**Background**

Owners of 1/14 construction models dig real soil on club sites and want a machine that works with oil, as the full-size ones do. We are a specialist maker selling through dealers, who demonstrate, deliver and repair what they sell. We need a radio-controlled hydraulic wheeled excavator with a three-section arm, a dozer blade and outriggers.

**Goals**

- Carry 0.65 kg of sand in the bucket, and swing it at full reach over the side, outriggers down, without tipping.
- Dig at ground level at least 800 mm from the slew centre, with a peak of at least 120 N at the teeth.
- Move each arm joint through its full travel, alone, within 5 s.
- Slew endlessly, one turn in at most 8 s.
- Drive at 0.2 m/s or more and climb a 10 degree ramp.
- Lift the blade at least 35 mm clear, and lower it to the ground.
- Offer two spare oil circuits at the arm's end, and a quick tool change.
- Dig for 45 minutes on a charge.

**Constraints**

- 120 machines a year; a premium product.
- Scale 1/14. Travelling width at most 300 mm, tail swing at most 300 mm from the slew centre, mass at most 25 kg.
- Working pressure 4 MPa.
- Three-cell 11.1 V lithium-polymer pack with an XT60 plug, in a bay of 180 x 60 x 35 mm; it comes out for charging.
- Used outdoors in damp sand and soil.
- All motion stops if the radio signal is lost; one switch cuts every drive.
- Dealers change hoses and cylinder seals with hand tools.
- Our shop mills, turns, welds, paints and assembles. Suppliers cast, mould, print, forge, cut and bend sheet, cut gears, harden and plate.

**Design reasoning**

**What the arm has to lift**

I start with the arm at full stretch. Bucket and sand are 1.65 kg at about 0.8 m from the boom foot, or 13 N m. The rest of the arm, which I estimate at 4 kg, acts at about 0.35 m and adds 14 N m. The lower boom therefore needs 27 N m. Digging loads the other joints harder.

The three links are 213, 295 and 250 mm between pins, and the teeth sit 163 mm beyond. With the lower boom right down, 17 degrees above level, the teeth meet the ground about 890 mm from the slew axis.

Oil sets the bores. A 400 ml/min gear pump gives 6,670 mm³/s. At 4 MPa a 14 mm bore pushes 616 N and an 18 mm bore 1,018 N.

- **Lower boom:** two 14 mm cylinders, one on each side. Their lever is 69 mm at the bottom and 49 mm at the top, so they give 85 to 60 N m. One alone gives 30 N m at the top, too little to spare for prying. Two of 18 mm bore would need 6 s for the 79 mm stroke; these need 3.6 s.
- **Middle boom:** one 18 mm cylinder underneath. Prying upward with 160 N at the teeth, 0.4 m out from this joint, asks for 64 N m. The cylinder gives 67 N m in mid-stroke and 46 N m fully out, where holding the load takes about 16. A 14 mm bore would stop at 44 N m.
- **Stick:** 14 mm bore, 7 mm rod. It raises the stick by pulling, 462 N on a 50 mm lever: 23 N m against about 6.
- **Bucket:** 14 mm bore through a four-bar linkage. The coupler's arm is 42 mm and the teeth are at 163 mm, so 616 N becomes about 160 N at its best. A 10 mm bore would give about 80 N.

The stick rod is the slenderest. Taken as 6.95 mm bar over the whole 309 mm between pins, it buckles at about 2,280 N, 3.7 times its push.

**Getting oil and current past an endless slew**

Hoses through the centre would need a stop at each half turn. I use an oil swivel on the slew axis with four passages, two for the blade and two for the outriggers. A capsule slip ring sits on top, and its leads run down the swivel's 7 mm centre.

Oil motors for travel would need more passages and would take oil from the arm, so travel is electric. One gearmotor sits between the chassis sides and drives both axles. Its controller is held to 8 A, and five slip-ring ways of 2 A for each pole carry that.

The wheels get 3 N m in all, or 65 N at a 46 mm radius. A 10 degree ramp with rolling drag takes about 50 N. The gearing gives 0.23 m/s. Turning the steered wheels on the spot takes roughly 0.7 x 113 N x 23 mm = 1.8 N m; the servo is rated at 1.7 and stalls at 3.4, so it can do that only for a moment at a time.

The slew gearmotor gives 7 N m through a 17-tooth pinion on a fixed 48-tooth gear. Starting the stretched arm takes about 4 N m, and a 5 degree slope about 2 more. At the 14 N m peak the 24 mm pitch radius puts 583 N on a tooth. Over an 8 mm face at module 1 that is about 240 MPa, so the pinion is 42CrMo4. A crossed-roller ring carries the upper body, because one thin bearing then takes weight and tipping together.

**Staying upright**

Over the side, the arm and its load make 29 N m about the slew axis. On tyres the tipping line is 107 mm out. With the front feet down it is about 123 mm, and 212 N there, reckoned low for 21 kg and the sand, resists 26 N m. The upper body must supply the rest, with its centre about 30 mm behind the axis. So the battery, the pump and a grey-iron counterweight stand in the tail, inside a 258 mm radius. The counterweight alone, about 3.4 kg at 0.22 m, gives 7 N m where 3 are needed.

Each outrigger leg swings 98 degrees and passes ground level by about 7 mm, so it takes load off the tyres. The blade hangs on 40 mm parallel links. It rises 40 mm clear and can go 3.6 mm below ground.

**Valves**

Sliding spools would need a linkage from each servo. I use eight rotary cores, 8 mm in diameter, in one brass block, each turned directly by a micro servo. The 13 mm pitch comes from 12 mm servos. Opposed slots balance the oil's side push on a core.

The tank holds 90 ml and is filled with 70. All rods fully out draw 19 ml, which leaves the level above the return and spill ports.

**How 120 a year shapes the pieces**

Dies for the arm don't pay at this number. Each link is two halves milled from 6061, pocketed from the inside, dowelled by tapped sleeves and closed with a belly plate. A welded sheet arm would need its bores cut after distortion. The pockets have 4.5 mm corners so that a stout cutter clears them.

The chassis, blade and bucket are laser-cut mild steel, welded, with holes that must line up drilled or reamed in jigs. Cylinder barrels are honed steel tube with welded caps, brass pistons and screwed brass glands. The 18 mm barrel has a 1.5 mm wall, so its hoop stress is 4 x 18 / 3 = 24 MPa.

The counterweight earns a sand-casting pattern, and 480 tyres a year earn a compression mould. Cab trim with awkward shapes is sintered nylon.

Arm pins are 6 mm stainless in bronze bushes. The worst bush sees 1,018 N over 6 x 10 mm, or 17 MPa. The pins at the boom cylinders' rod eyes, in the stick's horns and on the bucket are hardened 420.

I buy motors, pump, servos, electronics, bearings, bevel gears, seals and fittings.

**Pipes, leads, assembly and service**

Steel pipes of 4 mm run along the links, and 3 mm hoses loop past the boom foot, the knee and the stick's pivot. Both spare circuits end in quick couplings on the stick. Hoses at the boom foot have slack for the lowest boom position.

The chassis is welded, drilled and painted first. Cylinders and valves are built as units. Then come the slew ring with the swivel's core, axles and drive, blade and outriggers, wheels, the loaded deck, the slew motor with the swivel's body and slip ring, the arm, and last the cab and covers. Two screws free the battery cover, and the pack unplugs and lifts out.

**Check against the brief**

The check valves, and the valve cores they need, which open both ports to return in the middle position so that the checks can close, aren't in the model below yet, and hold up its release.

- Payload: met for lifting. The bucket holds about 0.55 litre, and 0.65 kg of dry sand is about 0.4. At full stretch the bucket can't curl level: its mouth still slopes by almost 50 degrees, so whether all the sand stays in there is to be tested. Tipping over the side: to be tested.
- Ground reach: met, about 890 mm. Peak tooth force: the cylinder gives about 160 N, but at full reach the machine's front lifts long before that, so missed there; close in, whether the tyres and feet hold the machine is to be tested. At full reach 120 N takes 121 N m about the rear axle and 25 kg gives about 50, so I ask the buyer whether the peak may count close in.
- Joint times: met by calculation; the slowest takes 3.6 s.
- Slew: met, endless, 6.3 s a turn.
- Travel: met by calculation, 0.23 m/s, 65 N against 50 N on the ramp.
- Blade: met, 40 mm clear.
- Spare circuits and tool change: met; one lock screw frees the bucket.
- Running time: to be tested. About 7 A from 80% of 8 Ah gives 55 minutes.
- Width: met, 259 mm with the feet upright and 269 mm with them tilted. Tail swing: met, 258 mm.
- Mass: not shown yet. My sum by link is about 23 kg, and the machine is rated at that, but 2 kg below the limit is little for an estimate. It has to be summed piece by piece before release; the first one goes on the scales.
- Pressure: met; the relief valve is set to 4 MPa. Battery bay and plug: met, 180 mm between the posts, 35 mm from bulkhead to wall and 91 mm under the cover, with an XT60 socket.
- Signal loss: missed until the check valves are in. The receiver's failsafe centres the valves and stops the motors, but a loaded arm still sinks past the closed cores. Stop: met, since the main switch cuts every drive. Holding the arm after it: missed, since a valve that is open at that moment stays open, and the arm can sink. Each arm joint therefore needs a double pilot-operated check valve in its lines at the valve block. Their size, their place among the hoses and the slots of the new cores are still to be worked out; then smooth lowering is to be tested.
- Hoses: met, except inside the outrigger beam and above the travel drive, where access is to be tested. Cylinder seals: to be tested, since sealant on the rod eye's thread must be broken first.
- Damp sand: to be tested. The arm's bushes have no seals and the top cover's slots are open, so a way to keep grit and water out must be found first.
- Cost: not costed.

Some weak spots stay open. As modelled, closed valves hold the arm, and with 0.02 mm of play in their bores a loaded arm will sink slowly; how fast is to be tested, also with the check valves. With the middle boom folded well down, a tucked bucket can reach the cylinders under the lower boom, and until that is cured the driver must avoid it. The middle cylinder's piston needs a longer nose, to end the fold sooner; its length is still to be worked out. Both axles are rigid, so a wheel can lift on rough ground; I ask the buyer whether that may stay or one axle must pivot. Both outriggers share one valve and stand firm only at full stroke. Short of it a firm stand is missed: a loaded leg can yield and the machine tip. Each leg cylinder therefore needs its own double pilot-operated check valve at its ports, which also keeps a raised leg up while driving. Its size and its place in the beam, which has 17.5 mm between its plates, are still to be worked out. The swivel's seals can't be reached until the slip ring's glued rotor is freed, so the rotor needs a fixing that dealers can undo, not yet designed.

design.py (build123d, millimetres) builds the pieces and their assembly, and ends with product, the parts list, where each made piece names the folder of its shop programs. Its other words: bodies: what moves as one, the first standing still; joins: how the copies of a body hold; joints: a tree, each at 0 in the pose drawn; stops: copies that meet at the end of a range; loops: pins that close a linkage; couples: gears, screws, belts and cables; rolls: how it runs on the floor; cables: drawn only; order: each copy with the way it comes from, and how far; show: about six seconds of the product at work; along: threaded on before the wire is fixed; digs: goes into the ground; yearly: how many are made in a year; spec: the ratings, loads, sizes and flows of such a product; drives: what moves each axis; tools: tool points with their payload. Part 1 of 6:

FILE: design.py
"""Radio-controlled hydraulic wheeled excavator, 1/14, with a three-section arm, dozer blade and outriggers."""
import math
from collections import namedtuple
from contextlib import contextmanager

from build123d import *


# ---- Threads, fits and standard parts
PITCH = {1.6: 0.35, 2: 0.4, 2.5: 0.45, 3: 0.5, 4: 0.7, 5: 0.8, 6: 1, 8: 1.25}
CLEARANCE = {1.6: 1.8, 2: 2.4, 2.5: 2.9, 3: 3.4, 4: 4.5}
SUNK_HEAD = 2.24  # ISO 10642 head, in diameters
CAP_HEAD = {1.6: 3, 2: 3.8, 2.5: 4.5, 3: 5.5, 4: 7}  # ISO 4762
BUTTON_HEAD = {2.5: (4.7, 1.4), 3: (5.7, 1.65)}  # ISO 7380
RUN = 0.05  # running play, taken off the shaft
TIGHT = 0.03  # press fit, added to the shaft
GRIP = 0.02  # taken off the seat of a bought dowel
BEARING_GRIP, SHAFT_GRIP = 0.01, 0.008  # ball bearing seats: M7 in the housing, k5 on the shaft
SIDE_PLAY = 0.2
LEAD_IN = 0.3
BACKLASH = 0.08
PIN, PIN_END, BUSH, BUSH_LEN = 6, 5, 8, 10  # arm pins in sintered bronze bushes 6 x 8 x 10
BUSH_FLANGE, BUSH_SEAT = (12, 1), 12.5  # in the links the bushes have a flange, sunk so that it stands out by the side play
SMALL_PIN, SMALL_EYE = 4, 4.1  # dowels and shoulder screws, and the reamed eyes that turn on them
KEEPER_T, KEEPER_REACH = 1.5, 10.5
WIDE_WASHER = (9, 3.2, 0.8)  # ISO 7093 M3
X, Y, Z = Vector(1, 0, 0), Vector(0, 1, 0), Vector(0, 0, 1)
SIDES = (1, -1)


# ---- Places
def polar(r, angle, about=(0, 0)):
    return about[0] + r * math.cos(math.radians(angle)), about[1] + r * math.sin(math.radians(angle))


def bearing_of(a, b):
    return math.degrees(math.atan2(b[1] - a[1], b[0] - a[0]))


def circle_of(r, count, first=0):
    return [polar(r, first + 360 * k / count) for k in range(count)]


def grid(xs, ys):
    return [(x, y) for x in xs for y in ys]


def xy(frame, u, v=0):
    p = (frame * Pos(u, v)).position
    return p.X, p.Y


def point(frame, *p):
    return (frame * Pos(*p)).position


def heading(frame, way):
    return point(frame, *way) - frame.position


def facing(at, z_dir, x_dir=None):
    return Plane(origin=at, x_dir=x_dir, z_dir=z_dir).location


def meet(a, ra, b, rb, side=1):
    """Where two links of length ra and rb, pinned at a and b, join."""
    d = math.dist(a, b)
    return polar(ra, bearing_of(a, b) + side * math.degrees(math.acos((ra * ra + d * d - rb * rb) / (2 * ra * d))), a)


# ---- Cylinders, double-acting, 4 MPa; z runs from the base pin along the rod
Bore = namedtuple("Bore", "bore barrel boss collar rod thread cord ball width pin shoulder port cap spigot flange gland collar_len neck piston stud")
BORE_10 = Bore(10, 12.5, 14.5, 16.5, 5, 3, 1, 5.5, 6, SMALL_EYE, 5.5, 8.5, 13, 14, 2.5, 8, 13, 9, 6, 5)
BORE_14 = Bore(14, 16.5, 16.5, 20.5, 7, 5, 1.5, 8.25, 10, BUSH, 10, 14.5, 21, 23, 4, 15, 24, 13, 10, 7.5)
BORE_18 = Bore(18, 21, 21, 24.5, 8, 5, 1.5, 8.25, 10, BUSH, 10, 14.5, 21, 23, 4, 15, 24, 13, 10, 7.5)
BUCKET_BORE = BORE_14._replace(port=16, cap=30, spigot=32)  # its cap's weld lies beyond the banjo's nut
WELD_ROOM = 1.5  # on each side of a cap's seam
Ram = namedtuple("Ram", "name size head closed stroke base_port rod_port")
BOOM_RAM = Ram("Boom", BORE_14, 131, 147, 79, 270, 270)
MIDDLE_RAM = Ram("Middle", BORE_18, 131, 150, 71, 270, 270)
STICK_RAM = Ram("Stick", BORE_14, 180, 196, 113, 90, 90)
BUCKET_RAM = Ram("Bucket", BUCKET_BORE, 147, 163, 73, 180, 0)
LEG_RAM = Ram("Outrigger", BORE_10, 70.5, 81.8, 40, 270, 270)
BLADE_RAM = Ram("Blade", BORE_10, 63, 74.3, 32.5, 180, 180)
PRESSURE, OIL_FLOW = 4, 400_000 / 60  # MPa; mm3 a second
RAMS = (BOOM_RAM, MIDDLE_RAM, STICK_RAM, BUCKET_RAM, LEG_RAM, BLADE_RAM)
SEAL_WIDTH, SEAL_DEPTH = {1: 1.3, 1.5: 2}, {1: 0.75, 1.5: 1.2}  # O-ring grooves by cord
GLAND_SCREWS, GLAND_SCREW_OUT = 6, 1.7
PORT, OILWAY, PORT_SEAT = 3, 2.5, (5.5, 0.5)  # M3 oil ports, spot-faced for the banjos' copper seals
PIPE, PIPE_WALL, PIPE_BEND, HOSE = 4, 0.75, 8, 3
BANJO_HIGH, BANJO_OUT, UNION_LEN, SOCKET, NUT_D, NUT_LEN = 6.4, 12, 13, 3, 6.2, 7
FEED_PIPE_START, SPRING_WIRE, SPRING_PITCH = 54, 0.4, 2.5  # open-wound spring guards on the boom cylinders' hoses
FEED_BLOCK_Z, FEED_BLOCK_OUT, FEED_BLOCK_HALF, FEED_BLOCK_SCREW, FEED_BLOCK_PORT = (10.5, 32), 17.5, 3.5, 14, 24  # on the bucket cylinder
BOOM_PIPE_BEND, BOOM_PIPE_IN = 7, 20.2
BOOM_PIPE_TURN, BOOM_PIPE_END, BOOM_PIPE_CLAMP, BOOM_PIPE_CRANK = 76, 52, 61, (100, 82)  # along the barrel


# ---- Chassis; side views are sketched as (x, z), front views as (y, z)
SIDE_VIEW, FRONT_VIEW = facing((0, 0, 0), -Y, X), facing((0, 0, 0), X, Y)
AXLE_X, AXLE_Z = 122, 46
CHASSIS_T, CHASSIS_HALF, CHASSIS_TOP, CHASSIS_LOW, CHASSIS_REAR, CHASSIS_FRONT = 3, 45, 88, 37, -168, 181
CHASSIS_IN, UNDER_TOP = CHASSIS_HALF - CHASSIS_T, CHASSIS_TOP - CHASSIS_T
DRIVE_HALF, DRIVE_LEAD_IN = CHASSIS_IN - SIDE_PLAY, 1  # axles and transfer plate slide up between the welded sides, which their screws then draw in
BOX_HALF, BOX_OUT, BOX_LOW, BOX_T, BOX_WALL, BOX_LEAD_Y = 62, 122, 51, 1.5, 2, 98
TREAD_SCREWS, STEP_SCREWS, MARKER_X = grid((-56, 56), (116,)), grid((-55, 0, 55), (112,)), 42
GUARD_R, GUARD_T, GUARD_Y, GUARD_LIP, GUARD_START, GUARD_ENDS = 58, 1, (87, 126.5), 54, 35, {"Rear": 145, "Front": 90}
BOX_HATCH = (48, 68, 108)  # half length and sides of the opening under each tread plate, for the lamp leads
HEAD_LAMP, TAIL_LAMP, LIFT_LUG_X = (160, 34), (-102, 36), 162
BEAM_SCREWS, TEE_X, HOSE_WAY, LAMP_HUB = grid((-20, 20), (62, 73)), (118, 160), (-72, -18), (-48, 12)

LAMP_GROMMET, SIDE_GROMMET, HOSE_GROMMET, SIDE_WAY = (5, 3), (8, 5.5), (16, 13), (-30, 62)  # hole and bore
LAMP_WAYS = [(x, side * y) for x, y in ((HEAD_LAMP[0] - 12, HEAD_LAMP[1]), (TAIL_LAMP[0] + 12, TAIL_LAMP[1])) for side in SIDES]
# ---- Wheels and axles
TYRE_D, TYRE_Y, LUG_HIGH, LUGS, LUG_SKEW = 92, (87, 127), 2.4, 20, 19
LUG_WIDTHS = [(-8, 5.2), (-3.6, 5.8), (0.5, 3)]  # height above the crown, half width
RIM_LIP, RIM_BED, RIM_IN, RIM_Y, RIM_WEB, RIM_SCREWS = 60, 55, 50, (88, 126.5), (113.5, 116), circle_of(20, 12, 7)
HUB_CAP, HUB_END, HUB_FLANGE, HUB_PIN, HUB_PIN_Z = 28, 122, 108.5, (2, 24), sum(RIM_WEB) / 2
WHEEL_BEARINGS, WHEEL_BEARING_T, SHAFT_D, SHAFT_END = (91.5, 107), 5, 8, 117.5  # two 688 bearings with a spacer between them
CASE_HALF, CASE_SIDE, CASE_NOSE, CASE_BORE, CASE_SCREWS, TUBE_FLANGE, TUBE_D = 16, 18, 26, 29, grid((-12.5, 12.5), (-12.5, 12.5)), 42, 22
CASE_SINK, HANGER_SCREWS, DIFF_BEARING, PINION_BEARINGS = 3.2, [polar(16.5, a) for a in (0, 90, 180)], 13, (16, 21)
CROWN_TEETH, BEVEL_TEETH, JOINT_BALL, JOINT_BARREL, STUB_CUP = 30, 11, 8, 4, (8.5, 6.5)
KINGPIN_Y, KNUCKLE_HALF, KNUCKLE_IN, YOKE_Y, YOKE_HALF, STEER_ARM, STEER_LOCK = 84, 12, 79, (62, 71), 9, 28, 25
TIE_ROD_Z, TIE_ROD_T, HORN_Z, SERVO_TAB_SCREWS = AXLE_Z + 2.6, 4, (69.5, 72.5), grid((-14, 34), (-5, 5))
STEER_POST_D, STEER_POST_Z = 7, (TIE_ROD_Z + TIE_ROD_T + 0.5, HORN_Z[0] - 1)
TRAVEL_MODULE, TRAVEL_TEETH, TRANSFER_X, CARDAN_X, CARDAN_D = 0.8, (20, 30), (1, 11), (14, 94), 9
FLAT, GEAR_SLIP = 0.5, 0.02  # depth of the flats that drive the gears' D bores, and the fit's play, taken off the shaft
TRAVEL_PINION, TRAVEL_GEAR = (TRAVEL_MODULE, TRAVEL_TEETH[0], 6, 6, 13, 6), (TRAVEL_MODULE, TRAVEL_TEETH[1], 5, 6, 14, 6)  # module, teeth, bore, face, hub and its length
TRAVEL_MOTOR = polar(TRAVEL_MODULE * sum(TRAVEL_TEETH) / 2, 36, (0, AXLE_Z))
TRANSFER_SCREWS, MOTOR_SCREWS, MOTOR_PILOT, TRANSFER_TOP = (40.5, 46.5), circle_of(11, 2, 126), (12, 2), 72
GEAR_ROOM, GEAR_COVER_WALL, GEAR_COVER_DEEP, GEAR_COVER_EAR = 1, 1.5, 13.5, 2.5
GEAR_COVER_SCREWS = [polar(18.5, 160, (0, AXLE_Z)), polar(14.5, 10, TRAVEL_MOTOR)]

# ---- Dozer blade on parallel links
BLADE_HALF, BLADE_BACK, BLADE_LINK, BLADE_LINK_ANGLE = 127, -205.25, 40, 158
BLADE_PIVOTS, BLADE_BASE, BLADE_EYE = [(-162, 39), (-162, 73)], (-149, 101.1), (-199, 46)
BLADE_LUG_FOOT, CROSS_BAR, CROSS_BAR_X = (-143.8, -132.8), (6, 8), -140  # a flat bar under the top plate carries the cylinder's lugs
MOULDBOARD = [(-220, 41), (-208.5, 60, 45), (-216.5, 85)]
BLADE_CHANNEL = [(-214.6, 83, 0), (-206, 83, 2.25), (-206, 42.5, 2.25), (-217.4, 42.5, 0)]
BLADE_END = [(-222, 40), (-207, 40, 3), (-204.5, 50, 10), (-204.5, 84, 3), (-218.5, 88, 3), (-212.5, 61, 45)]
SMALL_LUG_IN, SMALL_LUG_T = BORE_10.width / 2 + SIDE_PLAY, 3

# ---- Outriggers
BEAM_T, BEAM_REAR_T, BEAM_GAP, BEAM_TOP, BEAM_SHOULDER, BEAM_LOW, BOSS_BORE = 2.5, 3, 17.5, 76, 63, 33, 4.2
BEAM_X = CHASSIS_FRONT + BEAM_REAR_T + BEAM_GAP / 2
LEG_PIVOT, LEG_LEN, LEG_ANGLE, LEG_KNEE, LEG_BASE, LEG_FORK, TOW_EYE_Z = (100, 29), 56, 68, polar(27, 48), (7, 65), 9.5, 54
BEAM_TIE = (73, 37.5)  # a shoulder screw ties the two plates beyond each end of the floor
PAD_SIZE, PAD_T, PAD_OFFSET, FOOT_TILT = (27, 36), 3, 5.5, (-25, 25)
PAD_GROOVES, PAD_GROOVE = [3.5 * k for k in range(-3, 4)], (2, 0.6)

# ---- Slew ring, oil swivel and slip ring
SLEW_D, SLEW_BEARING, SLEW_Z, DECK_Z = 122, (106, 90, 8), 96, 112  # crossed-roller ring RA9008
SLEW_SCREWS, TURNTABLE_SCREWS, CORE_SCREWS = circle_of(57, 12, 15), [polar(38, a) for a in (0, 45, 90, 125, -125, -90, -45)], circle_of(15, 4)
SLEW_MODULE, SLEW_TEETH, GEAR_T = 1, (48, 17), 9
NIP, SLEW_DOWELS, SLEW_DOWEL = 0.15, circle_of(57, 2), (3, 8)  # clamp ring and deck stand so far off housing and turntable, and bear on the bearing's rings
HOUSING_TOP, TABLE_TOP, TABLE_ROOF = SLEW_Z + SLEW_BEARING[2] - NIP, DECK_Z - NIP, CHASSIS_TOP + GEAR_T + 1
SLEW_PINION, PINION_DOWN, PINION_BUSH, PINION_BUSH_FLANGE = (SLEW_MODULE, SLEW_TEETH[1], 6, 8, MOTOR_PILOT[0] - RUN, 11), 23, 20, (22, 2)
PINION_SET_Z = SLEW_PINION[3] + SLEW_PINION[5] / 2
SLEW_MOTOR, SLEW_MOTOR_SCREWS = (-SLEW_MODULE * sum(SLEW_TEETH) / 2, 0), 17.5
CORE_D, CORE_WAY, CORE_PASSAGES, CORE_SPIGOT, SWIVEL_D, SWIVEL_Z = 24, 7, [polar(7.5, a) for a in (135, 45, 225, 315)], 23, 34, (112.3, 145)
CORE_Z, CORE_BANJO = (UNDER_TOP - 1, SWIVEL_Z[1] - 0.5), (7.5, 7)
SWIVEL_FIRST, SWIVEL_PITCH, SWIVEL_PORTS, TAB_POST, TAB_T = 121.5, 5.5, (100, -100, 70, -70), (25, 0), 2
TAB_SCREWS, RING_SCREWS, TAB_GROMMET, TAB_POST_LEN, SLIP_RING_LEN = circle_of(14.5, 3, 60), circle_of(9.2, 3), (10, 6), 36, 29


# ---- Upper body
DECK_T, BODY_HALF, BODY_TOP, BODY_REAR, BODY_FRONT, BAY_HALF = 5, 115, 208, -194, 86, 46
DECK_TOP = DECK_Z + DECK_T
PANEL_T, SKIN, PANEL_EDGE, SEAM, SILL_TOP, RAIL_Y = 14, 3, 6, 0.3, 128, 106.5
PANEL_IN, SKIN_IN = BODY_HALF - PANEL_T, BODY_HALF - SKIN
RIGHT_SEAMS, LEFT_SEAM, CAB_REAR = (-99, -46), -50, 13
STEP_PROFILE = [(BODY_FRONT, DECK_Z), (BODY_FRONT - 0.5, 136, 40), (79, 159.5, 9), (22, 166, 12), (14, BODY_TOP, 8)]
VENTS, VENT_FIRST, VENT_STEP, VENT_SIZE, DOOR_HANDLE = 5, (-160, 161.5), (2.4, 4.5), (9, 2.6, 2), (-116, 141.5, -104.5, 148)
GRILLE, LATCHES = [(-148, 150, 3), (-104, 144, 3), (-88, 196, 3), (-135, 186, 10)], (-74, -92)
DOOR_SCREWS, DOOR_SCREW_Z = {1: -146, -1: -62}, 131.5
PANEL_SCREWS = {"right sill": (-178, -150, -112), "middle": (-91, -54), "front": (-36, 20, 68), "left sill": (-178, -120, -62), "left": (-41, 4)}
COVER_T, COVER_HALF, COVER_SPLIT, COVER_SCREWS = 1.5, 107, -100, [(-72, -104), (2, -104), (-40, 104), (2, 104)]
BULKHEAD_T, BULKHEAD_FEET, WEIGHT_SCREWS = 8, (-80, 0, 80), grid((-94, 94), (135, 185))
BULKHEAD_X, TAIL_WALL = BODY_REAR + BULKHEAD_T / 2, 6
TAIL_ROWS = [(DECK_Z, 248, 114), (122, 253.5, 115), (141, 258, 115), (170, 256.5, 115), (192, 251, 115), (201, 245.5, 114.6), (205.5, 241.5, 112.8), (207.5, 238, 109)]  # height, tail radius, half width
HOOD_EDGE = 4
HOOD_PROFILE, HOOD_HALF, HOOD_SCREWS = [(-187, 209.5), (-187, 221, 6), (-150, 227.5, 150), (-104, 229, 6), (-102, 209.5)], 50, grid((-181, -109), (-43, 43))
EXHAUST_AT, EXHAUST_D, EXHAUST_WALL, EXHAUST_LEAN, EXHAUST_LEN = (-197, -43), 9, 1, 42, 36
SWITCH_AT, COVER_RAILS = (-60, 75), [(-170, -104, 0), (-98, -70, 1), (-46, -70, 1)]
RAIL_D, STEP_RAIL_Y, RAIL_SPANS, STEP_BAR = 2.5, -105, (62, 33), 30
STEP_RAIL = [(13, 182), (23.5, 182), (10, 234), (87.5, 233), (108.5, 162), (108.5, 139), (79, 139)]
BOX_SCREWS, BOX_DOOR, BOX_LATCH, BOX_DOOR_SUNK = [(20, -50), (70, -50)], (-100, -1, -51, 21), (-80, 0.8, -75, 5), 0.6
DECK_WAY, DECK_LAMP, LAMP_BEZEL = (-134, -80), (-82, 119), (-99, 117.3, -58, 128.7)
CHEEK_Y, CHEEK_BOSS, CHEEK_FEET = (40.2, 45.2), 34.4, (14, 36, 58)
CHEEK_SET_Y, BLOCK_LUG_IN, BLOCK_LUG_Y, BLOCK_SADDLE = 39.8, 22, 26, DECK_TOP + 4  # the boom cylinders' hoses hang in the saddle between the block's two lugs
BLOCK_FEET = grid((76,), (-BLOCK_LUG_Y, BLOCK_LUG_Y))
SPLITTER_X, SPLITTER_HALF, SPLITTER_Z, SPLITTER_IN, SPLITTER_OUT = (46, 60), 19.5, (135, 143), (-8, 8), (12.5, 5)

# ---- Cab
CAB_FLOOR, CAB_EAVE, CAB_TOP, CAB_WALL, CAB_ARC, CAB_FRONT_R, PILLAR = 130, 243, 259, 4, (-30, 160), 186, 9
CAB_WIDE, CAB_MIDDLE, PANE_T = BODY_HALF - BAY_HALF, (BODY_HALF + BAY_HALF) / 2, 1
RIGHT_WINDOW = [(24, 184, 5), (140, 166, 3), (139, 200, 150), (127.5, 236, 4), (27, 236, 6)]
DOOR_OUTLINE, DOOR_WINDOW = [(54, 131, 2), (141, 131, 2), (148.5, 186, 170), (126.5, 240.5, 3), (54, 240.5, 4)], [(62, 176, 14), (135.5, 164, 4), (136.5, 192, 150), (124.5, 235, 3), (62, 235, 3)]
QUARTER_WINDOW, REAR_WINDOW = [(49, 180, 4), (49, 235, 3), (26, 235, 6), (22, 196, 16)], (-24, 190, 24, 234)
DOOR_HINGES, CAB_FEET, CAB_FOOT_IN, BASE_SCREWS = (152, 222), (100, 138), {1: 2.5, -1: 1.9}, [(26, 100), (76, 60), (86, 80)]
ROOF_PROFILE = [(17, CAB_EAVE), (161, CAB_EAVE), (161, 250.5, 3), (95, 258, 200), (21, CAB_TOP, 9)]
ROOF_SIDE, ROOF_LIP, ROOF_SCREWS = [(-9, CAB_TOP + 0.5), (-1.5, 257, 7), (0, CAB_EAVE + 3)], (CAB_REAR + 9, 29), grid((-8, 8), (CAB_EAVE - 3,))
SEAT_X, CONSOLE_X, BEACON_AT, REAR_LAMP_AT = 58, 124, (44, 101), (35, 60)
CAB_FLOOR_T, CAB_FLOOR_WAY, CAB_REAR_T, CAB_REAR_WAY = 3, (104, 62), 5, (-17, 139)  # ways for the gauge's and lamps' leads
CAB_HUB = (82, 58.5)
GAUGE_SIZE, GAUGE_SCREW = (5, 14, 26), (118, CAB_FLOOR + 5)
CAB_NOSE, CAB_LAMP_X, CAB_LAMP_Z, VISOR_LAMP = 154, 114, 117.5, (153, 26)

# ---- Oil supply and electrics
TANK_AT, TANK_D, TANK_HIGH, TANK_WALL, TANK_FLOOR, TANK_PORTS = (-24, -72), 52, 80, 4, 10, [(180, 18), (90, 20), (90, 32)]  # suction; return and spill, which stay under the oil
TANK_FEET, LID_SCREWS = circle_of(14, 2, 90), circle_of(23.8, 6, 30)
PUMP_X, PUMP_Y, PUMP_Z, PUMP_BLOCK_T, PUMP_SCREWS, PUMP_MOTOR_SCREWS = -112, -72, 140, 10, grid((-12, 12), (-12, 12)), circle_of(12.5, 4)
VALVES, VALVE_PITCH, VALVE_X, VALVE_Y, VALVE_SIZE, VALVE_CORE, VALVE_TURN = 8, 13, -78, 31, (28, 112, 27), 8, 40
VALVE_PORT, METERING, GALLERY, GALLERY_D, VALVE_FEET = (4, 2.75), 1.5, (8, -7.1), 6.8, grid((0,), (-39, -13, 13, 39))
VALVE_RING, VALVE_SLOT, VALVE_SLOT_END = (2.5, 1), (2, 1.5), 4.2  # width and depth of a core's ring grooves and slots
VALVE_SEAL, SEAL_PLATE_T, SEAL_PLATE_SCREWS = (9.6, 1.5), 2, grid((-39, -13, 13, 39), (4,))
VALVE_STEM, VALVE_TONGUE, MINI_SPLINE, VALVE_COUPLING = (6, 19.3), (2.5, 2.7), (4.8, 20), (9, 6)  # the micro servos' 20-tooth spline
VALVE_Z, FRAME_X, FRAME_T, FRAME_FEET, MINI_SCREWS = DECK_TOP + VALVE_SIZE[2] / 2, -108, 5, (-56, 56), [(-8, 0), (20, 0)]
BAY_WALL_X, BAY_SIZE, BAY_FEET = -149.75, (35, 180, 60), (-42, 20, 90)  # battery bay 180 x 60 x 35
BAY_WALL_T, BAY_WALL_TOP, BAY_WALL_HALF, PACK_SIZE, PACK_PAD, PACK_PAD_Y = 2.5, 205, 100, (34, 170, 50), (20, 16, 3), 56  # the pads' third size is their squeeze
SOCKET_AT, SOCKET_BODY, SOCKET_SCREWS = (80, 197), (16, 8.4, 12), grid((-12.5, 12.5), (0,))  # XT60 panel socket
BOARD_AT, BOARD_SIZE, BOARD_T, BOARD_LIFT, BOARD_HOLES = (-22, 73), (60, 50), 1.6, 6, grid((-26, 26), (-21, 21))
BOARD_PLUGS = {"battery": (-21, 0), "pump": (21, 10), "slew": (21, 0), "travel": (21, -10), "regulator": (-13, -19), "sound": (-2, -19), "chassis": (9, -19), "cab": (9, 19), "boom": (-2, 19), "deck": (-13, 19)}
SPEAKER_AT, RELIEF_PORTS, SUCTION_HOSE, SUCTION_BORE = (42, -78), (6.5, 13.5), 6, 3
BAY_X, BAY_POST, VALVE_PLAY = BODY_REAR + BULKHEAD_T + BAY_SIZE[0] / 2, (4.2, 3, 30), 0.02


# ---- Arm; in each link's frame x runs from its pivot to the next, y to its back, z to the machine's right
FOOT_PIN, RAM_FOOT_PIN, RAM_Y = (34, 177), (84, 126), 35
LOWER_LEN, MIDDLE_LEN, STICK_LEN, COUPLER_LEN = 213, 295, 250, 42
LOWER_ANGLE, MIDDLE_ANGLE, STICK_ANGLE, COUPLER_ANGLE = 58.5, 16.4, -65.7, 5
LOWER = facing((FOOT_PIN[0], 0, FOOT_PIN[1]), -Y, X) * Rot(0, 0, LOWER_ANGLE)
MIDDLE = LOWER * Pos(LOWER_LEN, 0) * Rot(0, 0, MIDDLE_ANGLE - LOWER_ANGLE)
STICK = MIDDLE * Pos(MIDDLE_LEN, 0) * Rot(0, 0, STICK_ANGLE - MIDDLE_ANGLE)
COUPLER = STICK * Pos(STICK_LEN, 0) * Rot(0, 0, COUPLER_ANGLE - STICK_ANGLE)
LUG_IN, LUG_OUT = BUSH_LEN / 2 + SIDE_PLAY, 11
SLEEVE_D, SLEEVE_LEN, SLEEVE_SEAT = 5, 19, 10  # tapped sleeves dowel the halves together
BELLY_T, BELLY_SCREW_Z = 2, 7
CLAMP_PITCH, CLAMP_HIGH, CLAMP_T, CLAMP_SLIT = 9, 3.7, 5, 0.6

LOWER_HALF, LOWER_FLOOR, FOOT_HALF, HEAD_HALF, FORK_IN, RAM_RELIEF = 21, 17.5, 34, 24.5, 21, 14.5
FOOT_R, FOOT_FLARE = 10, (12, 72)
LOWER_BACK, LOWER_BELLY = Rot(0, 0, 8) * Pos(0, FOOT_R), Rot(0, 0, -4.5) * Pos(0, -FOOT_R)
HEAD_FLARE, HEAD_FLARE_LEN = Pos(136, 4) * Rot(0, 0, -17), 18
BOOM_EYE, EYE_BOSS, EYE_BOSS_D, MIDDLE_BASE = (177, -34), (180, -15), 21, (44, -25)
EYE_BRACKET_Z = (RAM_Y + LUG_IN, RAM_Y + LUG_IN + 3.3)
LOWER_OUTLINE = [(0, 0, FOOT_R), (*xy(LOWER_BELLY, 141, -14), -14), (*BOOM_EYE, 11), (182, 4, 39), (LOWER_LEN, 0, 10), (183, 9, 20), (*xy(LOWER_BACK, 165, -20), 20)]
LOWER_FORK = [(194, 45), (194, -22, 6), (188.5, -38), (188.5, -55), (235, -55), (235, 45)]
LOWER_RELIEF = [(112, -40), (112, -19.5, 6), (140, -17.5), (200, -17.5), (200, -55), (140, -55)]
LOWER_POCKETS = [[(16, -5, 4.5), (122, -13, 4.5), (129, 22, 4.5), (16, 6.5, 4.5)], [(143, -12, 4.5), (168, -10, 4.5), (174, 2, 4.5), (189, 4, 4.5), (189, 20, 4.5), (165, 27, 4.5), (145, 24, 4.5)]]
LOWER_SCREWS = [(136, 18.5), (129, -8.5)]
LOWER_BELLY_PLATE, LOWER_BELLY_SCREWS = (62, 110), (69, 103)
LOWER_CLAMPS, LOWER_CLAMP_Z, SIDE_CLAMP = (35, 152), 13, Pos(107, -3) * Rot(0, 0, -62)
KEEPER_B, KEEPER_LUG = -120, 148

MIDDLE_HALF, MIDDLE_FLOOR, MIDDLE_PANEL, PANEL_DEEP = 20.5, 17.5, (112, 205), 0.5
MIDDLE_BELLY = Pos(70, -28.5) * Rot(0, 0, 4)
MIDDLE_OUTLINE = [(0, 0, 17), (*xy(MIDDLE_BELLY, 0, 60), 60), (*xy(MIDDLE_BELLY, 183, 40), 40), (MIDDLE_LEN, 0, 10), (252, -42.5, 60), (186, 217, -200), (56, -9, 40)]
MIDDLE_FORK = [(243, -30), (249, -9, 10), (262, 8, 10), (262, 35), (320, 35), (320, -30)]
MIDDLE_POCKETS = [[(20, -12, 4.5), (66, -22, 4.5), (104, -19, 4.5), (93, 5, 4.5), (91, 22, 4.5), (56, 26, 4.5), (20, 14, 4.5)], [(121, -18, 4.5), (194, -13, 4.5), (194, 13, 4.5), (121, 19, 4.5)], [(208, -12, 4.5), (241, -10, 4.5), (254, 13, 4.5), (208, 13, 4.5)]]
MIDDLE_SCREWS = [(201, 6), (201, -7), (100, 12)]
MIDDLE_EAR, STICK_BASE = (61, -38), (47, 41)
MIDDLE_BELLY_PLATE, MIDDLE_BELLY_SCREWS = (46, 153), (54, 96, 139)
MIDDLE_CLAMPS = [Pos(114, 19.5) * Rot(0, 0, -4), Pos(268, 20.5) * Rot(0, 0, -7)]
MIDDLE_FLUTE = [(247, 4, 2.5), (264, 1.5, 1.6)]
LAMP_FOOT, LAMP_AT = [(112.5, -17), (114.5, -12)], Pos(124, -1) * Rot(0, 0, -28)
KEEPER_C, KEEPER_EAR, KEEPER_TOP = 180, 30, 208

STICK_HALF, STICK_FLOOR, STICK_PAD = 17, 13, 1.5
HORN, BUCKET_BASE, LINK_PIN, HORN_PILLAR = (-65, 29), (22.5, 62.5), (210.5, 2), (-42, 36.5)
SPACER_ANGLES, SPACER_REACH = (22, 177), 11
STICK_BELLY, STICK_BACK = Rot(0, 0, 0.7) * Pos(0, -10.5), Pos(STICK_LEN, 0) * Rot(0, 0, -10.7) * Pos(0, 7.5)
STICK_OUTLINE = [(0, 0, 10.5), (STICK_LEN, 0, 7.5), (*xy(STICK_BACK, -218, 6), -6), (*BUCKET_BASE, 7), (-45, 35, 26.5), (*HORN, 7.5), (-62, -42, -60)]
STICK_HEAD = [(-12, -15), (-11, 9, 10), (25, 46, 8), (42, 52), (42, 80), (-85, 80), (-85, -15)]
STICK_POCKETS = [[(12, -4, 4.5), (37, -4, 4.5), (41, 41, 4.5), (28, 41, 4.5), (8, 20, 4.5)], [(51, -3.5, 4.5), (186, -2, 4.5), (186, 16, 4.5), (57, 40, 4.5)]]
STICK_SCREWS = [(44, -1.5), (49, 37.5), (193.5, -2), (195.5, 11)]
STICK_LABEL, STICK_BELLY_PLATE, STICK_BELLY_SCREWS = (86, -4.5, 126, 8.5), (28, 186), (36, 108, 176)
BUMP_STOP, BUMP_STOP_AT = (6, 3), 165  # on the stick's belly
STICK_CLAMP, STICK_GUARD, STICK_GUARD_SCREWS = Pos(57, 22.7) * Rot(0, 0, 32), (-68, -16), (-62, -22)

LINK_IN, LINK_T, LINK_R, SIDE_LINK_LEN, MAIN_LINK_LEN, MAIN_LINK_WAIST = 17.5, 4, 7.5, 47, 50.5, 12
MAIN_LINK_HALF = LINK_IN - 2 * SIDE_PLAY
COUPLER_PIN = polar(COUPLER_LEN, COUPLER_ANGLE - STICK_ANGLE, (STICK_LEN, 0))
LINK_TOP = meet(LINK_PIN, SIDE_LINK_LEN, COUPLER_PIN, MAIN_LINK_LEN)
TOOL_PINS, TOOL_PITCH = Pos(16, -37.5) * Rot(0, 0, 9.5), 43.5
LOCK, LOCK_THREAD, LOCK_FACE, LOCK_SCREW = TOOL_PINS * Rot(0, 0, 20), (15, 23), 31, 30  # the lock screw's line, from the rear tool pin's centre
COUPLER_SCREWS = [(11.5, -14), (13, -22), (37, -13), (37, -22)]
COUPLER_BODY = [(7, -11, 2), (9.5, -28, 2), (*xy(LOCK, LOCK_THREAD[0], 7.5), 4.2), (*xy(LOCK, LOCK_THREAD[0], -4.5), 1), (*xy(LOCK, LOCK_FACE, -4.5), 1), (*xy(LOCK, LOCK_FACE, 5), 6), (42, -9.5, 2), (30, -9.5, 8), (23, -8.5, 2)]
HOOK_AT, HOOK_R, KEEPERS_DE = (63, -16), (5, 8.5), (-11, 190)

BUCKET_HALF, BUCKET_T, LUG_Z, LUG_T = 49.5, 2, 22, 3
BUCKET_FLOOR = Pos(95, -112.5) * Rot(0, 0, 210)
BUCKET_LIP, LIP_WIDE, LIP_BEVEL, CUTTER_BEVEL, EDGE_SCREWS = 74, 18, 1.6, 0.8, grid((-11,), (-34, 34))
BUCKET_SHELL = [(27.5, -43), (102.5, -43, 38), (105, -86, 4), (*xy(BUCKET_FLOOR, 0), 4), xy(BUCKET_FLOOR, BUCKET_LIP - 3)]
BUCKET_MOUTH = [(27, -144, 1), (33.5, -130, 12), (33.5, -88, 200), (25.5, -49), (27, -40, 2)]
BUCKET_SIDE = [*BUCKET_MOUTH, (104.7, -40, 40), (107.5, -86.5, 3), (*xy(BUCKET_FLOOR, -1, 2.5), 3), (*xy(BUCKET_FLOOR, BUCKET_LIP - 3, 2.5), 1)]
WEAR_STRIP = [*BUCKET_MOUTH, (42.5, -40), (52.5, -92, 150), (54, -138.5), (*xy(BUCKET_FLOOR, BUCKET_LIP - 3, 2.5), 1)]
WEAR_SCREWS, CUTTER_SCREWS = [(35, -52.5), (49.5, -130), (35, -139)], [(40.5, -99.5), (39.5, -105), (38.5, -113.5), (43, -116.5)]
SIDE_CUTTER = [(23, -104, 1), (23, -128.5, 1), (47, -119, 2), (43.5, -94, 2)]
TEETH, TOOTH_PITCH, TOOTH_W = 5, 22.5, 8
TOOTH_LEN, TOOTH_POINT, TOOTH_TAPER, TOOTH_SLOT, TOOTH_SLOT_FLOOR, TOOTH_SLOT_SPAN = 27, 2, 17, 3, 3.5, (-10, 8)
TOOTH = [(-15, 1), (-15, 3, 1), (-8, 5.5, 6), (10, 6, 8), (TOOTH_LEN, 0.4), (TOOTH_LEN, -0.2), (13, -6.5, 6), (-2, -7.5, 8), (-13, -5, 1), (-13, -3.3), (0.5, -3.3, 0.6), (0.5, 1, 0.6)]

LAYERS = (CLAMP_HIGH, 3 * CLAMP_HIGH)
PIPE_Z, PIPE_OUT = LOWER_CLAMP_Z - CLAMP_PITCH / 2, 30.5
BACK_PIPES = [[(*xy(LOWER_BACK, 22, LAYERS[0]), PIPE_Z), (*xy(LOWER_BACK, 168, LAYERS[0]), PIPE_Z), (183, 37.5, PIPE_OUT), (209, 5.5, PIPE_OUT)],
              [(*xy(LOWER_BACK, 27, LAYERS[1]), PIPE_Z), (*xy(LOWER_BACK, 173, LAYERS[1]), PIPE_Z), (188, 46, PIPE_OUT), (216, 13.5, PIPE_OUT)]]
SIDE_PIPE = [xy(LOWER_BACK, 27, 4.5), xy(SIDE_CLAMP, -34, -4.5), xy(SIDE_CLAMP, 20, -4.5), (129, -24.5)]
MIDDLE_PIPES = [[(83, 3), xy(MIDDLE_CLAMPS[0], -26.5, 4.5), xy(MIDDLE_CLAMPS[0], 97, 4.5), xy(MIDDLE_CLAMPS[1], -31, 4.5), xy(MIDDLE_CLAMPS[1], 7, 4.5)],
                [(90.5, -4.5), xy(MIDDLE_CLAMPS[0], -17.5, -4.5), xy(MIDDLE_CLAMPS[0], 100, -4.5), xy(MIDDLE_CLAMPS[1], -27, -4.5), xy(MIDDLE_CLAMPS[1], 12, -4.5)]]
COUPLINGS, COUPLING_PITCH, ADAPTER_HEX, HOLDER_T = Pos(153.5, 12.5) * Rot(0, 0, -51), 12, 1.5, 2
STICK_PIPES = [[xy(STICK_CLAMP, start, side * CLAMP_PITCH / 2), xy(STICK_CLAMP, bend, side * CLAMP_PITCH / 2), *(xy(COUPLINGS, u, side * COUPLING_PITCH / 2) for u in (-16, 0))] for side, start, bend in ((1, -16, 23), (-1, -15, 21))]


# ---- Drawing aids
def path(corners, closed=False):
    """Lines through (point, radius) corners, each corner rounded by its radius."""
    stops = []
    for k, (p, r) in enumerate(corners):
        if not r or not closed and k in (0, len(corners) - 1):
            stops.append((p, None, p))
            continue
        back, on = (corners[k - 1][0] - p).normalized(), (corners[(k + 1) % len(corners)][0] - p).normalized()
        half = math.radians(back.get_angle(on)) / 2
        stops.append((p + back * (r / math.tan(half)), p + (back + on).normalized() * (r / math.sin(half) - r), p + on * (r / math.tan(half))))
    return joined(stops, closed)


def joined(stops, closed=True):
    edges = []
    for k, (start, middle, end) in enumerate(stops):
        if middle is not None:
            edges.append(Edge.make_three_point_arc(start, middle, end))
        following = stops[(k + 1) % len(stops)][0]
        if (closed or k < len(stops) - 1) and (following - end).length > 1e-5:
            edges.append(Edge.make_line(end, following))
    return Wire(edges)


def shape(points):
    """A sketch through corners (x, y) or (x, y, radius)."""
    return Face(path([(Vector(p[0], p[1]), p[2] if len(p) > 2 else 0) for p in points], True))


def band(circles):
    """A sketch drawn anticlockwise round circles (x, y, r): a negative r is a hollow, 0 a corner."""
    normals = []
    for a, b in zip(circles, [*circles[1:], circles[0]]):
        normals.append(bearing_of(a, b) - math.degrees(math.acos((a[2] - b[2]) / math.dist(a[:2], b[:2]))))
    stops = []
    for (x, y, r), came, goes in zip(circles, [normals[-1], *normals], normals):
        turn = (goes - came) % 360 if r >= 0 else -((came - goes) % 360)
        start, middle, end = (Vector(*polar(r, came + turn * f, (x, y))) for f in (0, 0.5, 1))
        stops.append((start, middle if r else None, end))
    return Face(joined(stops))


def oblong(x0, y0, x1, y1, r=0):
    return shape([(x0, y0, r), (x1, y0, r), (x1, y1, r), (x0, y1, r)])


def disc(d, at=(0, 0)):
    return Pos(*at) * Face(Wire.make_circle(d / 2))


def flatted(d, flat):
    """A round section with one flat toward +x."""
    h = math.sqrt(d * d / 4 - flat * flat)
    return Face(joined([(Vector(flat, h), Vector(-d / 2, 0), Vector(flat, -h))]))


def hexagon(across):
    return shape(circle_of(across / math.sqrt(3), 6))


def symmetric(half):
    """Corners on the +x side, followed by their mirror images."""
    return [*half, *((-p[0], *p[1:]) for p in reversed(half) if p[0])]


def layer(sketches, z0, z1, mode=Mode.ADD, plane=Plane.XY):
    """Extrudes sketches from z0 to z1 above a plane."""
    sketches = sketches if isinstance(sketches, list) else [sketches]
    extrude([plane.offset(z0).location * s for s in sketches], amount=z1 - z0, dir=plane.z_dir, mode=mode)


def recess(sketches, z0, z1, plane=Plane.XY):
    layer(sketches, z0, z1, Mode.SUBTRACT, plane)


def turned(profile):
    """Revolves corners (radius, z) or (radius, z, corner radius) about z."""
    revolve(Plane.XZ.location * shape(profile), Axis.Z)


def ring(outer, inner, z0, z1, edge=LEAD_IN):
    """The profile of a ring, or of a bar, with broken outer edges."""
    r = outer / 2
    return [(inner / 2, z0), (r - edge, z0), (r, z0 + edge), (r, z1 - edge), (r - edge, z1), (inner / 2, z1)] if edge else [(inner / 2, z0), (r, z0), (r, z1), (inner / 2, z1)]


def groove(r, root, z, width):
    return [(r, z - width / 2), (root, z - width / 2), (root, z + width / 2), (r, z + width / 2)]


def holes(d, places, way, depth, kind="drill", blind=False, sunk=0):
    """Drilled, flat-bottomed, reamed or tapped holes from places along way; a blind one ends in its pilot drill's point."""
    r, mouth = d / 2, sunk / 2
    profile = [(0, 0), (mouth, 0), (r, mouth - r)] if sunk else [(0, 0), (r, 0)]
    pilot, further = {"drill": (r, 0), "flat": (0, 0), "ream": (r - 0.1, 0.5), "tap": (r - PITCH.get(d, 0) / 2, 2 * PITCH.get(d, 0))}[kind]
    if blind:
        profile += [(r, depth), *([(pilot, depth), (pilot, depth + further)] if further else []), (0, depth + further + 0.6 * pilot)]
    else:
        profile += [(r, depth), (0, depth)]
    tool = Solid.revolve(Plane.XZ.location * shape(profile), 360, Axis.Z)
    add([facing(p, way) * tool for p in places], mode=Mode.SUBTRACT)


def at_z(points, z):
    return [(p[0], p[1], z) for p in points]


def tapped(m, places, way, depth, blind=True):
    holes(m, places, way, depth, "tap", blind)


def reamed(d, places, way, depth, blind=False):
    holes(d, places, way, depth, "ream", blind)


def passing(m, places, way, depth, sunk=False):
    holes(CLEARANCE[m], places, way, depth, sunk=SUNK_HEAD * m if sunk else 0)


def bent(corners, t, width):
    """A strip of sheet whose middle runs through corners (x, y, radius), from z = 0 to width."""
    middle = path([(Vector(p[0], p[1]), p[2] if len(p) > 2 else 0) for p in corners]).order_edges()
    sides = [[[e.position_at(f) + Z.cross(e.tangent_at(f)) * (side * t / 2) for f in (0, 0.5, 1)] for e in middle] for side in SIDES]
    stops = [(a, b if e.geom_type == GeomType.CIRCLE else None, c if e.geom_type == GeomType.CIRCLE else a) for e, (a, b, c) in zip(middle, sides[0])]
    backs = [(c, b if e.geom_type == GeomType.CIRCLE else None, a if e.geom_type == GeomType.CIRCLE else c) for e, (a, b, c) in zip(middle, sides[1])]
    ends = [sides[0][-1][2], sides[1][0][0]]
    layer(Face(joined([*stops, (ends[0], None, ends[0]), *reversed(backs), (ends[1], None, ends[1])])), 0, width)


def tube(points, d, wall, radius):
    """Pipe or wire bent through points."""
    line = path([(Vector(*p), radius) for p in points])
    section = Face(Wire.make_circle(d / 2), [Wire.make_circle(d / 2 - wall)] if wall else [])
    sweep(facing(points[0], Vector(*points[1]) - Vector(*points[0])) * section, line)


def plate(sketch, t, windows=()):
    layer(sketch, 0, t)
    if windows:
        recess(list(windows), 0, t)


def teeth_of(module, count):
    """An involute spur gear of 20 degrees with a tooth on +x."""
    pitch = module * count / 2
    base, tip, root = pitch * math.cos(math.radians(20)), pitch + module, pitch - 1.25 * module
    involute = lambda r: math.tan(math.acos(base / r)) - math.acos(base / r)
    half = lambda r: math.degrees((math.pi * module / 2 - BACKLASH) / (2 * pitch) + involute(pitch) - involute(max(r, base)))
    radii = [max(base, root) + (tip - max(base, root)) * f for f in (0, 0.4, 1)]
    stops = []
    for k in range(count):
        up, down = ([Vector(*polar(r, 360 * k / count + side * half(r))) for r in radii] for side in (-1, 1))
        feet = [[(p := Vector(*polar(root, 360 * k / count + side * half(root))), None, p)] if root < base else [] for side in (-1, 1)]
        stops += [*feet[0], tuple(up), tuple(reversed(down)), *feet[1]]
    return Face(joined(stops))


# ---- Standard parts
def make_screw(standard, m, length):
    r, tip = m / 2, 0.12 * m
    shank = [(0, -length), (r - tip, -length), (r, tip - length)]
    with BuildPart() as screw:
        if standard == "ISO4762":
            head, top, key = CAP_HEAD[m] / 2, m, {1.6: 1.5, 2: 1.5, 2.5: 2, 3: 2.5, 4: 3}[m]
            turned([*shank, (r, 0), (head, 0), (head, 0.9 * m), (head - 0.08 * m, m), (0, m)])
        elif standard == "ISO7380":
            head, top, key = BUTTON_HEAD[m][0] / 2, BUTTON_HEAD[m][1], {2.5: 1.5, 3: 2}[m]
            turned([*shank, (r, 0), (head, 0), (head, 0.15 * top), (0.75 * head, 0.75 * top), (0.45 * head, top), (0, top)])
        elif standard == "ISO10642":
            head, top, key = SUNK_HEAD * r, 0, {2: 1.3, 2.5: 1.5, 3: 2, 4: 2.5}[m]
            turned([*shank, (r, r - head), (head, 0), (0, 0)])
        else:
            top, key = 0, {3: 1.5, 5: 2.5}[m]
            turned([*shank, (r, 0), (0, 0)])
        recess(hexagon(key), top - 0.42 * m, top)
    return screw.part


def make_ring(outer, inner, length, edge=0):
    """Bearing rings, bushes, dowels and spacers."""
    with BuildPart() as part:
        turned(ring(outer, inner, 0, length, edge))
    return part.part


def make_o_ring(bore, cord):
    with BuildPart() as seal:
        Torus((bore + cord) / 2, cord / 2)
    return seal.part


def make_flanged_bush():
    """z = 0 is the flange's thrust face."""
    r, (flange, t) = (BUSH + TIGHT) / 2, BUSH_FLANGE
    with BuildPart() as bush:
        turned([(PIN / 2, -BUSH_LEN), (r - LEAD_IN, -BUSH_LEN), (r, LEAD_IN - BUSH_LEN), (r, -t), (flange / 2, -t), (flange / 2, -LEAD_IN), (flange / 2 - LEAD_IN, 0), (PIN / 2 + LEAD_IN, 0), (PIN / 2, -LEAD_IN)])
    return bush.part


def make_block(length, width, height, corner=1):
    """A boxed unit that stands on z = 0."""
    with BuildPart() as unit:
        layer(oblong(-length / 2, -width / 2, length / 2, width / 2, corner), 0, height)
    return unit.part


def make_pin(d, length):
    with BuildPart() as pin:
        turned(ring(d - RUN, 0, -length / 2, length / 2))
    return pin.part


def make_shouldered_pin(length, end=PIN_END - RUN, end_length=KEEPER_T):
    """A pivot pin whose ends stand in two keepers or links."""
    half = [(end / 2 - LEAD_IN, length / 2 + end_length), (end / 2, length / 2 + end_length - LEAD_IN), (end / 2, length / 2), ((PIN - RUN) / 2 - 0.15, length / 2), ((PIN - RUN) / 2, length / 2 - 0.15)]
    with BuildPart() as pin:
        turned([(0, -half[0][1]), *((r, -z) for r, z in half), *reversed(half), (0, half[0][1])])
    return pin.part


def make_pillar(d, length, m, depth):
    """A round spacer or pin, tapped at both ends."""
    with BuildPart() as pillar:
        turned(ring(d, 0, -length / 2, length / 2))
        for side in SIDES:
            tapped(m, [(0, 0, side * length / 2)], -side * Z, depth)
    return pillar.part


def make_pin_keeper():
    with BuildPart() as keeper:
        plate(band([(0, 0, 4.8), (KEEPER_REACH, 0, 2.8)]), KEEPER_T)
        reamed(PIN_END, [(0, 0, KEEPER_T)], -Z, KEEPER_T)
        passing(2, [(KEEPER_REACH, 0, KEEPER_T)], -Z, KEEPER_T)
    return keeper.part


# ---- Cylinders
def gland_circle(size):
    return circle_of(size.bore / 2 + GLAND_SCREW_OUT, GLAND_SCREWS)


def rod_port_z(ram):
    return ram.head - ram.size.flange - ram.size.gland + 2


def piston_length(ram):
    return ram.head - ram.size.flange - ram.size.gland - ram.size.spigot - ram.stroke


def rod_length(ram):
    return ram.closed - ram.size.neck - ram.size.spigot - piston_length(ram)


def rod_seals(size):
    return (-size.gland + 4.5, 1) if size.cord > 1 else (-1,)

def oil_port(r, angle, z, depth, blind):
    (d, deep), way = PORT_SEAT, Vector(*polar(-1, angle))
    holes(d, [(*polar(r, angle), z)], way, deep, "flat", blind=True)
    tapped(PORT, [(*polar(r - deep, angle), z)], way, depth - deep, blind)


def make_barrel(ram):
    """Honed tube with a collar for the gland screws and the rod-side port, whose edge is relieved so that it spares the piston seal."""
    s = ram.size
    end, bore, collar = ram.head - s.flange, s.bore / 2, s.collar / 2
    rise = (s.collar - s.barrel) / 2
    relief = [(bore + deep, rod_port_z(ram) + z) for deep, z in ((0, 2.4), (0.3, 1.6), (0.3, -1.6), (0, -2.4))]
    with BuildPart() as barrel:
        turned([(bore, s.cap), (s.barrel / 2, s.cap), (s.barrel / 2, end - s.collar_len), (collar, end - s.collar_len + rise), (collar, end), (bore + LEAD_IN, end), (bore, end - 0.8), *relief])
        tapped(1.6, [(*polar(s.bore / 2 + GLAND_SCREW_OUT, 30 + bearing_of((0, 0), p) + ram.rod_port), end) for p in gland_circle(s)], -Z, 4.6)
        oil_port(collar, ram.rod_port, rod_port_z(ram), collar - bore + 0.3, False)
    return barrel.part


def make_base_cap(size, port, feed_block=False):
    """Closes the barrel and carries the base eye and the piston-side port; a boss lifts the small cylinders' banjo over the weld."""
    s, r, plug = size, size.boss / 2, (size.bore - RUN) / 2
    with BuildPart() as cap:
        shoulder = [(s.ball, s.shoulder), (r, s.shoulder)] if r > s.ball else []
        boss = [(r, s.cap - WELD_ROOM), (s.barrel / 2, s.cap - WELD_ROOM)] if s.boss > s.barrel else []
        turned([(0, -s.ball), (s.ball, -s.ball, s.ball), *shoulder, *boss, (s.barrel / 2, s.cap), (plug, s.cap), (plug, s.spigot - LEAD_IN), (plug - LEAD_IN, s.spigot), (0, s.spigot)])
        recess([oblong(side * s.width / 2, -r, side * (r + 1), r) for side in SIDES], -s.ball, s.shoulder)
        reamed(s.pin, [(s.width / 2, 0, 0)], -X, s.width)
        holes(OILWAY, [(0, 0, s.spigot)], -Z, s.spigot - s.port, blind=True)
        oil_port(r, port, s.port, s.barrel / 2 - 1, True)
        if feed_block:
            tapped(2, [(r, 0, FEED_BLOCK_SCREW)], -X, 3.8)
    return cap.part


def make_feed_block():
    """Ends the bucket cylinder's feed pipe opposite the base port, so that both banjos stand at the base; its step clears the cap's weld."""
    (low, high), seat, pipe = FEED_BLOCK_Z, BORE_14.barrel / 2, (BORE_14.collar + BANJO_HIGH) / 2
    step_z = 2 * FEED_BLOCK_SCREW - low
    with BuildPart() as block:  # the pipe runs on the barrel's flank, not under it
        layer(shape([(seat, low), (FEED_BLOCK_OUT, low, 1), (FEED_BLOCK_OUT, high, 0.5), (seat + 1.2, high), (seat + 1.2, step_z + 3, 5), (seat, step_z)]), -FEED_BLOCK_HALF, FEED_BLOCK_HALF, plane=Plane.XZ)
        holes(PIPE + 0.1, [(pipe, 0, high)], -Z, SOCKET, blind=True)
        holes(2, [(pipe, 0, high)], -Z, high - FEED_BLOCK_PORT, blind=True)
        oil_port(FEED_BLOCK_OUT, 0, FEED_BLOCK_PORT, 3.5, True)
        passing(2, [(FEED_BLOCK_OUT, 0, FEED_BLOCK_SCREW)], -X, FEED_BLOCK_OUT - seat)
    return block.part


def make_gland(size):
    """Guides the rod; z = 0 is the barrel's end."""
    s, plug, bore = size, (size.bore - 2 * RUN) / 2, size.rod / 2
    width, deep, nose = SEAL_WIDTH[s.cord], SEAL_DEPTH[s.cord], 4 - s.gland
    inside = [p for z in reversed(rod_seals(s)) for p in reversed(groove(bore, bore + deep, z, width))]
    with BuildPart() as gland:
        turned([(bore, -s.gland), (plug - 1.2, -s.gland), (plug - 1.2, nose - 0.5), (plug - LEAD_IN, nose - 0.5), (plug, nose), *groove(plug, s.bore / 2 - deep, nose / 2 - 0.6, width), (plug, 0),
                (s.collar / 2, 0), (s.collar / 2, s.flange), (bore, s.flange), *inside])
        passing(1.6, at_z(gland_circle(s), s.flange), -Z, s.flange)
    return gland.part


def make_piston(ram):
    """z = 0 is the face against the rod's shoulder; a nose at the back sets the stroke."""
    s, length, r = ram.size, piston_length(ram), (ram.size.bore - 2 * RUN) / 2
    nose = [(r - 2, -length), (r - 2, -s.piston)] if length > s.piston + 1 else []
    back = -s.piston if nose else -length
    with BuildPart() as piston:
        turned([(0, -length), *nose, (r - LEAD_IN, back), (r, back + LEAD_IN), *groove(r, s.bore / 2 - SEAL_DEPTH[s.cord], -s.piston / 2, SEAL_WIDTH[s.cord]), (r, -LEAD_IN), (r - LEAD_IN, 0), (0, 0)])
        tapped(s.thread, [(0, 0, 0)], -Z, s.stud + 1 if length > s.stud + 5 else length, blind=length > s.stud + 5)
    return piston.part


def make_rod(ram):
    """Ground stainless bar, threaded for piston and eye; z = 0 is the piston's shoulder."""
    s, length, pitch = ram.size, rod_length(ram), PITCH[ram.size.thread]
    m, relief = s.thread / 2, s.thread / 2 - 0.7 * pitch
    end = [(relief, -s.stud), (m, -s.stud + 0.7 * pitch), (m, -2.5 * pitch), (relief, -2.5 * pitch), (relief, 0), ((s.rod - RUN) / 2 - LEAD_IN, 0), ((s.rod - RUN) / 2, LEAD_IN)]
    with BuildPart() as rod:
        turned([(0, -s.stud), *end, *((r, length - z) for r, z in reversed(end)), (0, length + s.stud)])
    return rod.part


def make_eye(size):
    s, r, neck = size, size.ball - 0.75, size.width / 2 - 0.5
    with BuildPart() as eye:
        layer([disc(2 * r), oblong(-s.neck, -neck, 0, neck)], -s.width / 2, s.width / 2)
        reamed(s.pin, [(0, 0, s.width / 2)], -Z, s.width)
        tapped(s.thread, [(-s.neck, 0, 0)], X, s.neck - s.pin / 2 + 0.65, blind=False)
    return eye.part


def knurled_nut(z0, plane=Plane.XY):
    layer(shape([polar(NUT_D / 2 - 0.2 * (k % 2), 360 * k / 28) for k in range(28)]), z0, z0 + NUT_LEN, plane=plane)


def make_hose_union():
    """Silver-brazed on a pipe's end at z = 0; the knurled nut clamps a 3 mm hose."""
    with BuildPart() as union:
        turned([(0, -SOCKET), (2.4, -SOCKET), (2.9, -1), (2.9, 0), (2.4, 0), (2.4, 3), (0, 3)])
        layer(hexagon(5.5), -1, 2)
        knurled_nut(UNION_LEN - SOCKET - NUT_LEN)
        recess(disc(PIPE + RUN), -SOCKET, 0)
        recess(disc(1.5), 0, UNION_LEN)
    return union.part


def make_hose_nipple(m=PORT):
    with BuildPart() as nipple:
        layer(disc(m), -3, 0)
        layer(hexagon(6), 0, 2.5)
        knurled_nut(2.5)
        recess(disc(1.5), -3, 2.5 + NUT_LEN)
    return nipple.part


def make_banjo(for_pipe=False):
    """An M3 banjo with a slotted bolt; its outlet points along +x."""
    outlet = Plane((0, 0, BANJO_HIGH / 2), x_dir=Y, z_dir=X)
    with BuildPart() as banjo:
        layer(disc(PORT), -3, 0)
        layer(disc(PORT_SEAT[0] - 0.5), -PORT_SEAT[1], 0)
        layer(oblong(-3.2, -3.2, 5, 3.2, 1.2), 0, BANJO_HIGH)
        layer(disc(5.8), BANJO_HIGH, BANJO_HIGH + 1.4)
        recess(oblong(-3, -0.4, 3, 0.4), BANJO_HIGH + 0.6, BANJO_HIGH + 1.4)
        if for_pipe:
            recess(disc(PIPE + RUN), 5 - SOCKET, 5, outlet)
        else:
            layer(shape([polar(BANJO_HIGH / 2 - 0.1 - 0.2 * (k % 2), 360 * k / 28) for k in range(28)]), 5, BANJO_OUT, plane=outlet)
        recess(disc(1.5), 0, BANJO_OUT, outlet)
        recess(disc(1.5), -3, BANJO_HIGH / 2)
    return banjo.part


def make_hose_tee():
    """Its inlet faces -x, its two outlets y; it lies on z = 0."""
    with BuildPart() as tee:
        layer(oblong(-4, -4, 4, 4, 1), 0, 8)
        knurled_nut(4, Plane((0, 0, 4), z_dir=-X))
        for side in SIDES:
            knurled_nut(4, Plane((0, 0, 4), z_dir=side * Y))
    return tee.part


def feed_pipe_length(ram):
    return FEED_PIPE_START if ram is MIDDLE_RAM else rod_port_z(ram) - 2 - (FEED_BLOCK_Z[1] - SOCKET if ram is BUCKET_RAM else FEED_PIPE_START)


def make_feed_pipe(ram):
    """Runs beside the barrel and brings both hoses to one end."""
    with BuildPart() as pipe:
        turned(ring(PIPE, PIPE - 2 * PIPE_WALL, 0, feed_pipe_length(ram), 0))
    return pipe.part


def boom_pipe_line(from_rod):
    """From a boom cylinder's banjo to its union between the two cylinders: x runs inward, y along the barrel."""
    inward = BOOM_PIPE_IN + from_rod * math.sqrt(CLAMP_PITCH ** 2 - ((BOOM_RAM.size.collar - BOOM_RAM.size.barrel) / 2) ** 2)
    if from_rod:
        return flat([(0, rod_port_z(BOOM_RAM) - 2), (0, BOOM_PIPE_CRANK[0]), (inward, BOOM_PIPE_CRANK[1]), (inward, BOOM_PIPE_END)])
    return flat([(0, BOOM_RAM.size.port + 2), (0, BOOM_PIPE_TURN), (inward, BOOM_PIPE_TURN), (inward, BOOM_PIPE_END)])


def make_boom_barrel():
    return make_barrel(BOOM_RAM)


def make_boom_base_cap():
    return make_base_cap(BOOM_RAM.size, BOOM_RAM.base_port)


def make_boom_rod():
    return make_rod(BOOM_RAM)


def make_boom_piston():
    return make_piston(BOOM_RAM)


def make_middle_barrel():
    return make_barrel(MIDDLE_RAM)


def make_middle_base_cap():
    return make_base_cap(MIDDLE_RAM.size, MIDDLE_RAM.base_port)


def make_middle_rod():
    return make_rod(MIDDLE_RAM)


def make_middle_piston():
    return make_piston(MIDDLE_RAM)


def make_middle_feed_pipe():
    return make_feed_pipe(MIDDLE_RAM)


def make_stick_barrel():
    return make_barrel(STICK_RAM)


def make_stick_base_cap():
    return make_base_cap(STICK_RAM.size, STICK_RAM.base_port)


def make_stick_rod():
    return make_rod(STICK_RAM)


def make_stick_piston():
    return make_piston(STICK_RAM)


def make_stick_feed_pipe():
    return make_feed_pipe(STICK_RAM)


def make_bucket_barrel():
    return make_barrel(BUCKET_RAM)


def make_bucket_base_cap():
    return make_base_cap(BUCKET_RAM.size, BUCKET_RAM.base_port, True)


def make_bucket_rod():
    return make_rod(BUCKET_RAM)


def make_bucket_piston():
    return make_piston(BUCKET_RAM)


def make_bucket_feed_pipe():
    return make_feed_pipe(BUCKET_RAM)


def make_outrigger_barrel():
    return make_barrel(LEG_RAM)


def make_outrigger_base_cap():
    return make_base_cap(LEG_RAM.size, LEG_RAM.base_port)


def make_outrigger_rod():
    return make_rod(LEG_RAM)


def make_outrigger_piston():
    return make_piston(LEG_RAM)


def make_blade_barrel():
    return make_barrel(BLADE_RAM)


def make_blade_base_cap():
    return make_base_cap(BLADE_RAM.size, BLADE_RAM.base_port)


def make_blade_rod():
    return make_rod(BLADE_RAM)


def make_blade_piston():
    return make_piston(BLADE_RAM)


def make_boom_base_pipe():
    return make_pipe(boom_pipe_line(False), BOOM_PIPE_BEND)


def make_boom_rod_pipe():
    return make_pipe(boom_pipe_line(True))


def make_small_gland():
    return make_gland(BORE_10)


def make_arm_gland():
    return make_gland(BORE_14)


def make_middle_gland():
    return make_gland(BORE_18)


def make_rod_eye():
    return make_eye(BORE_14)
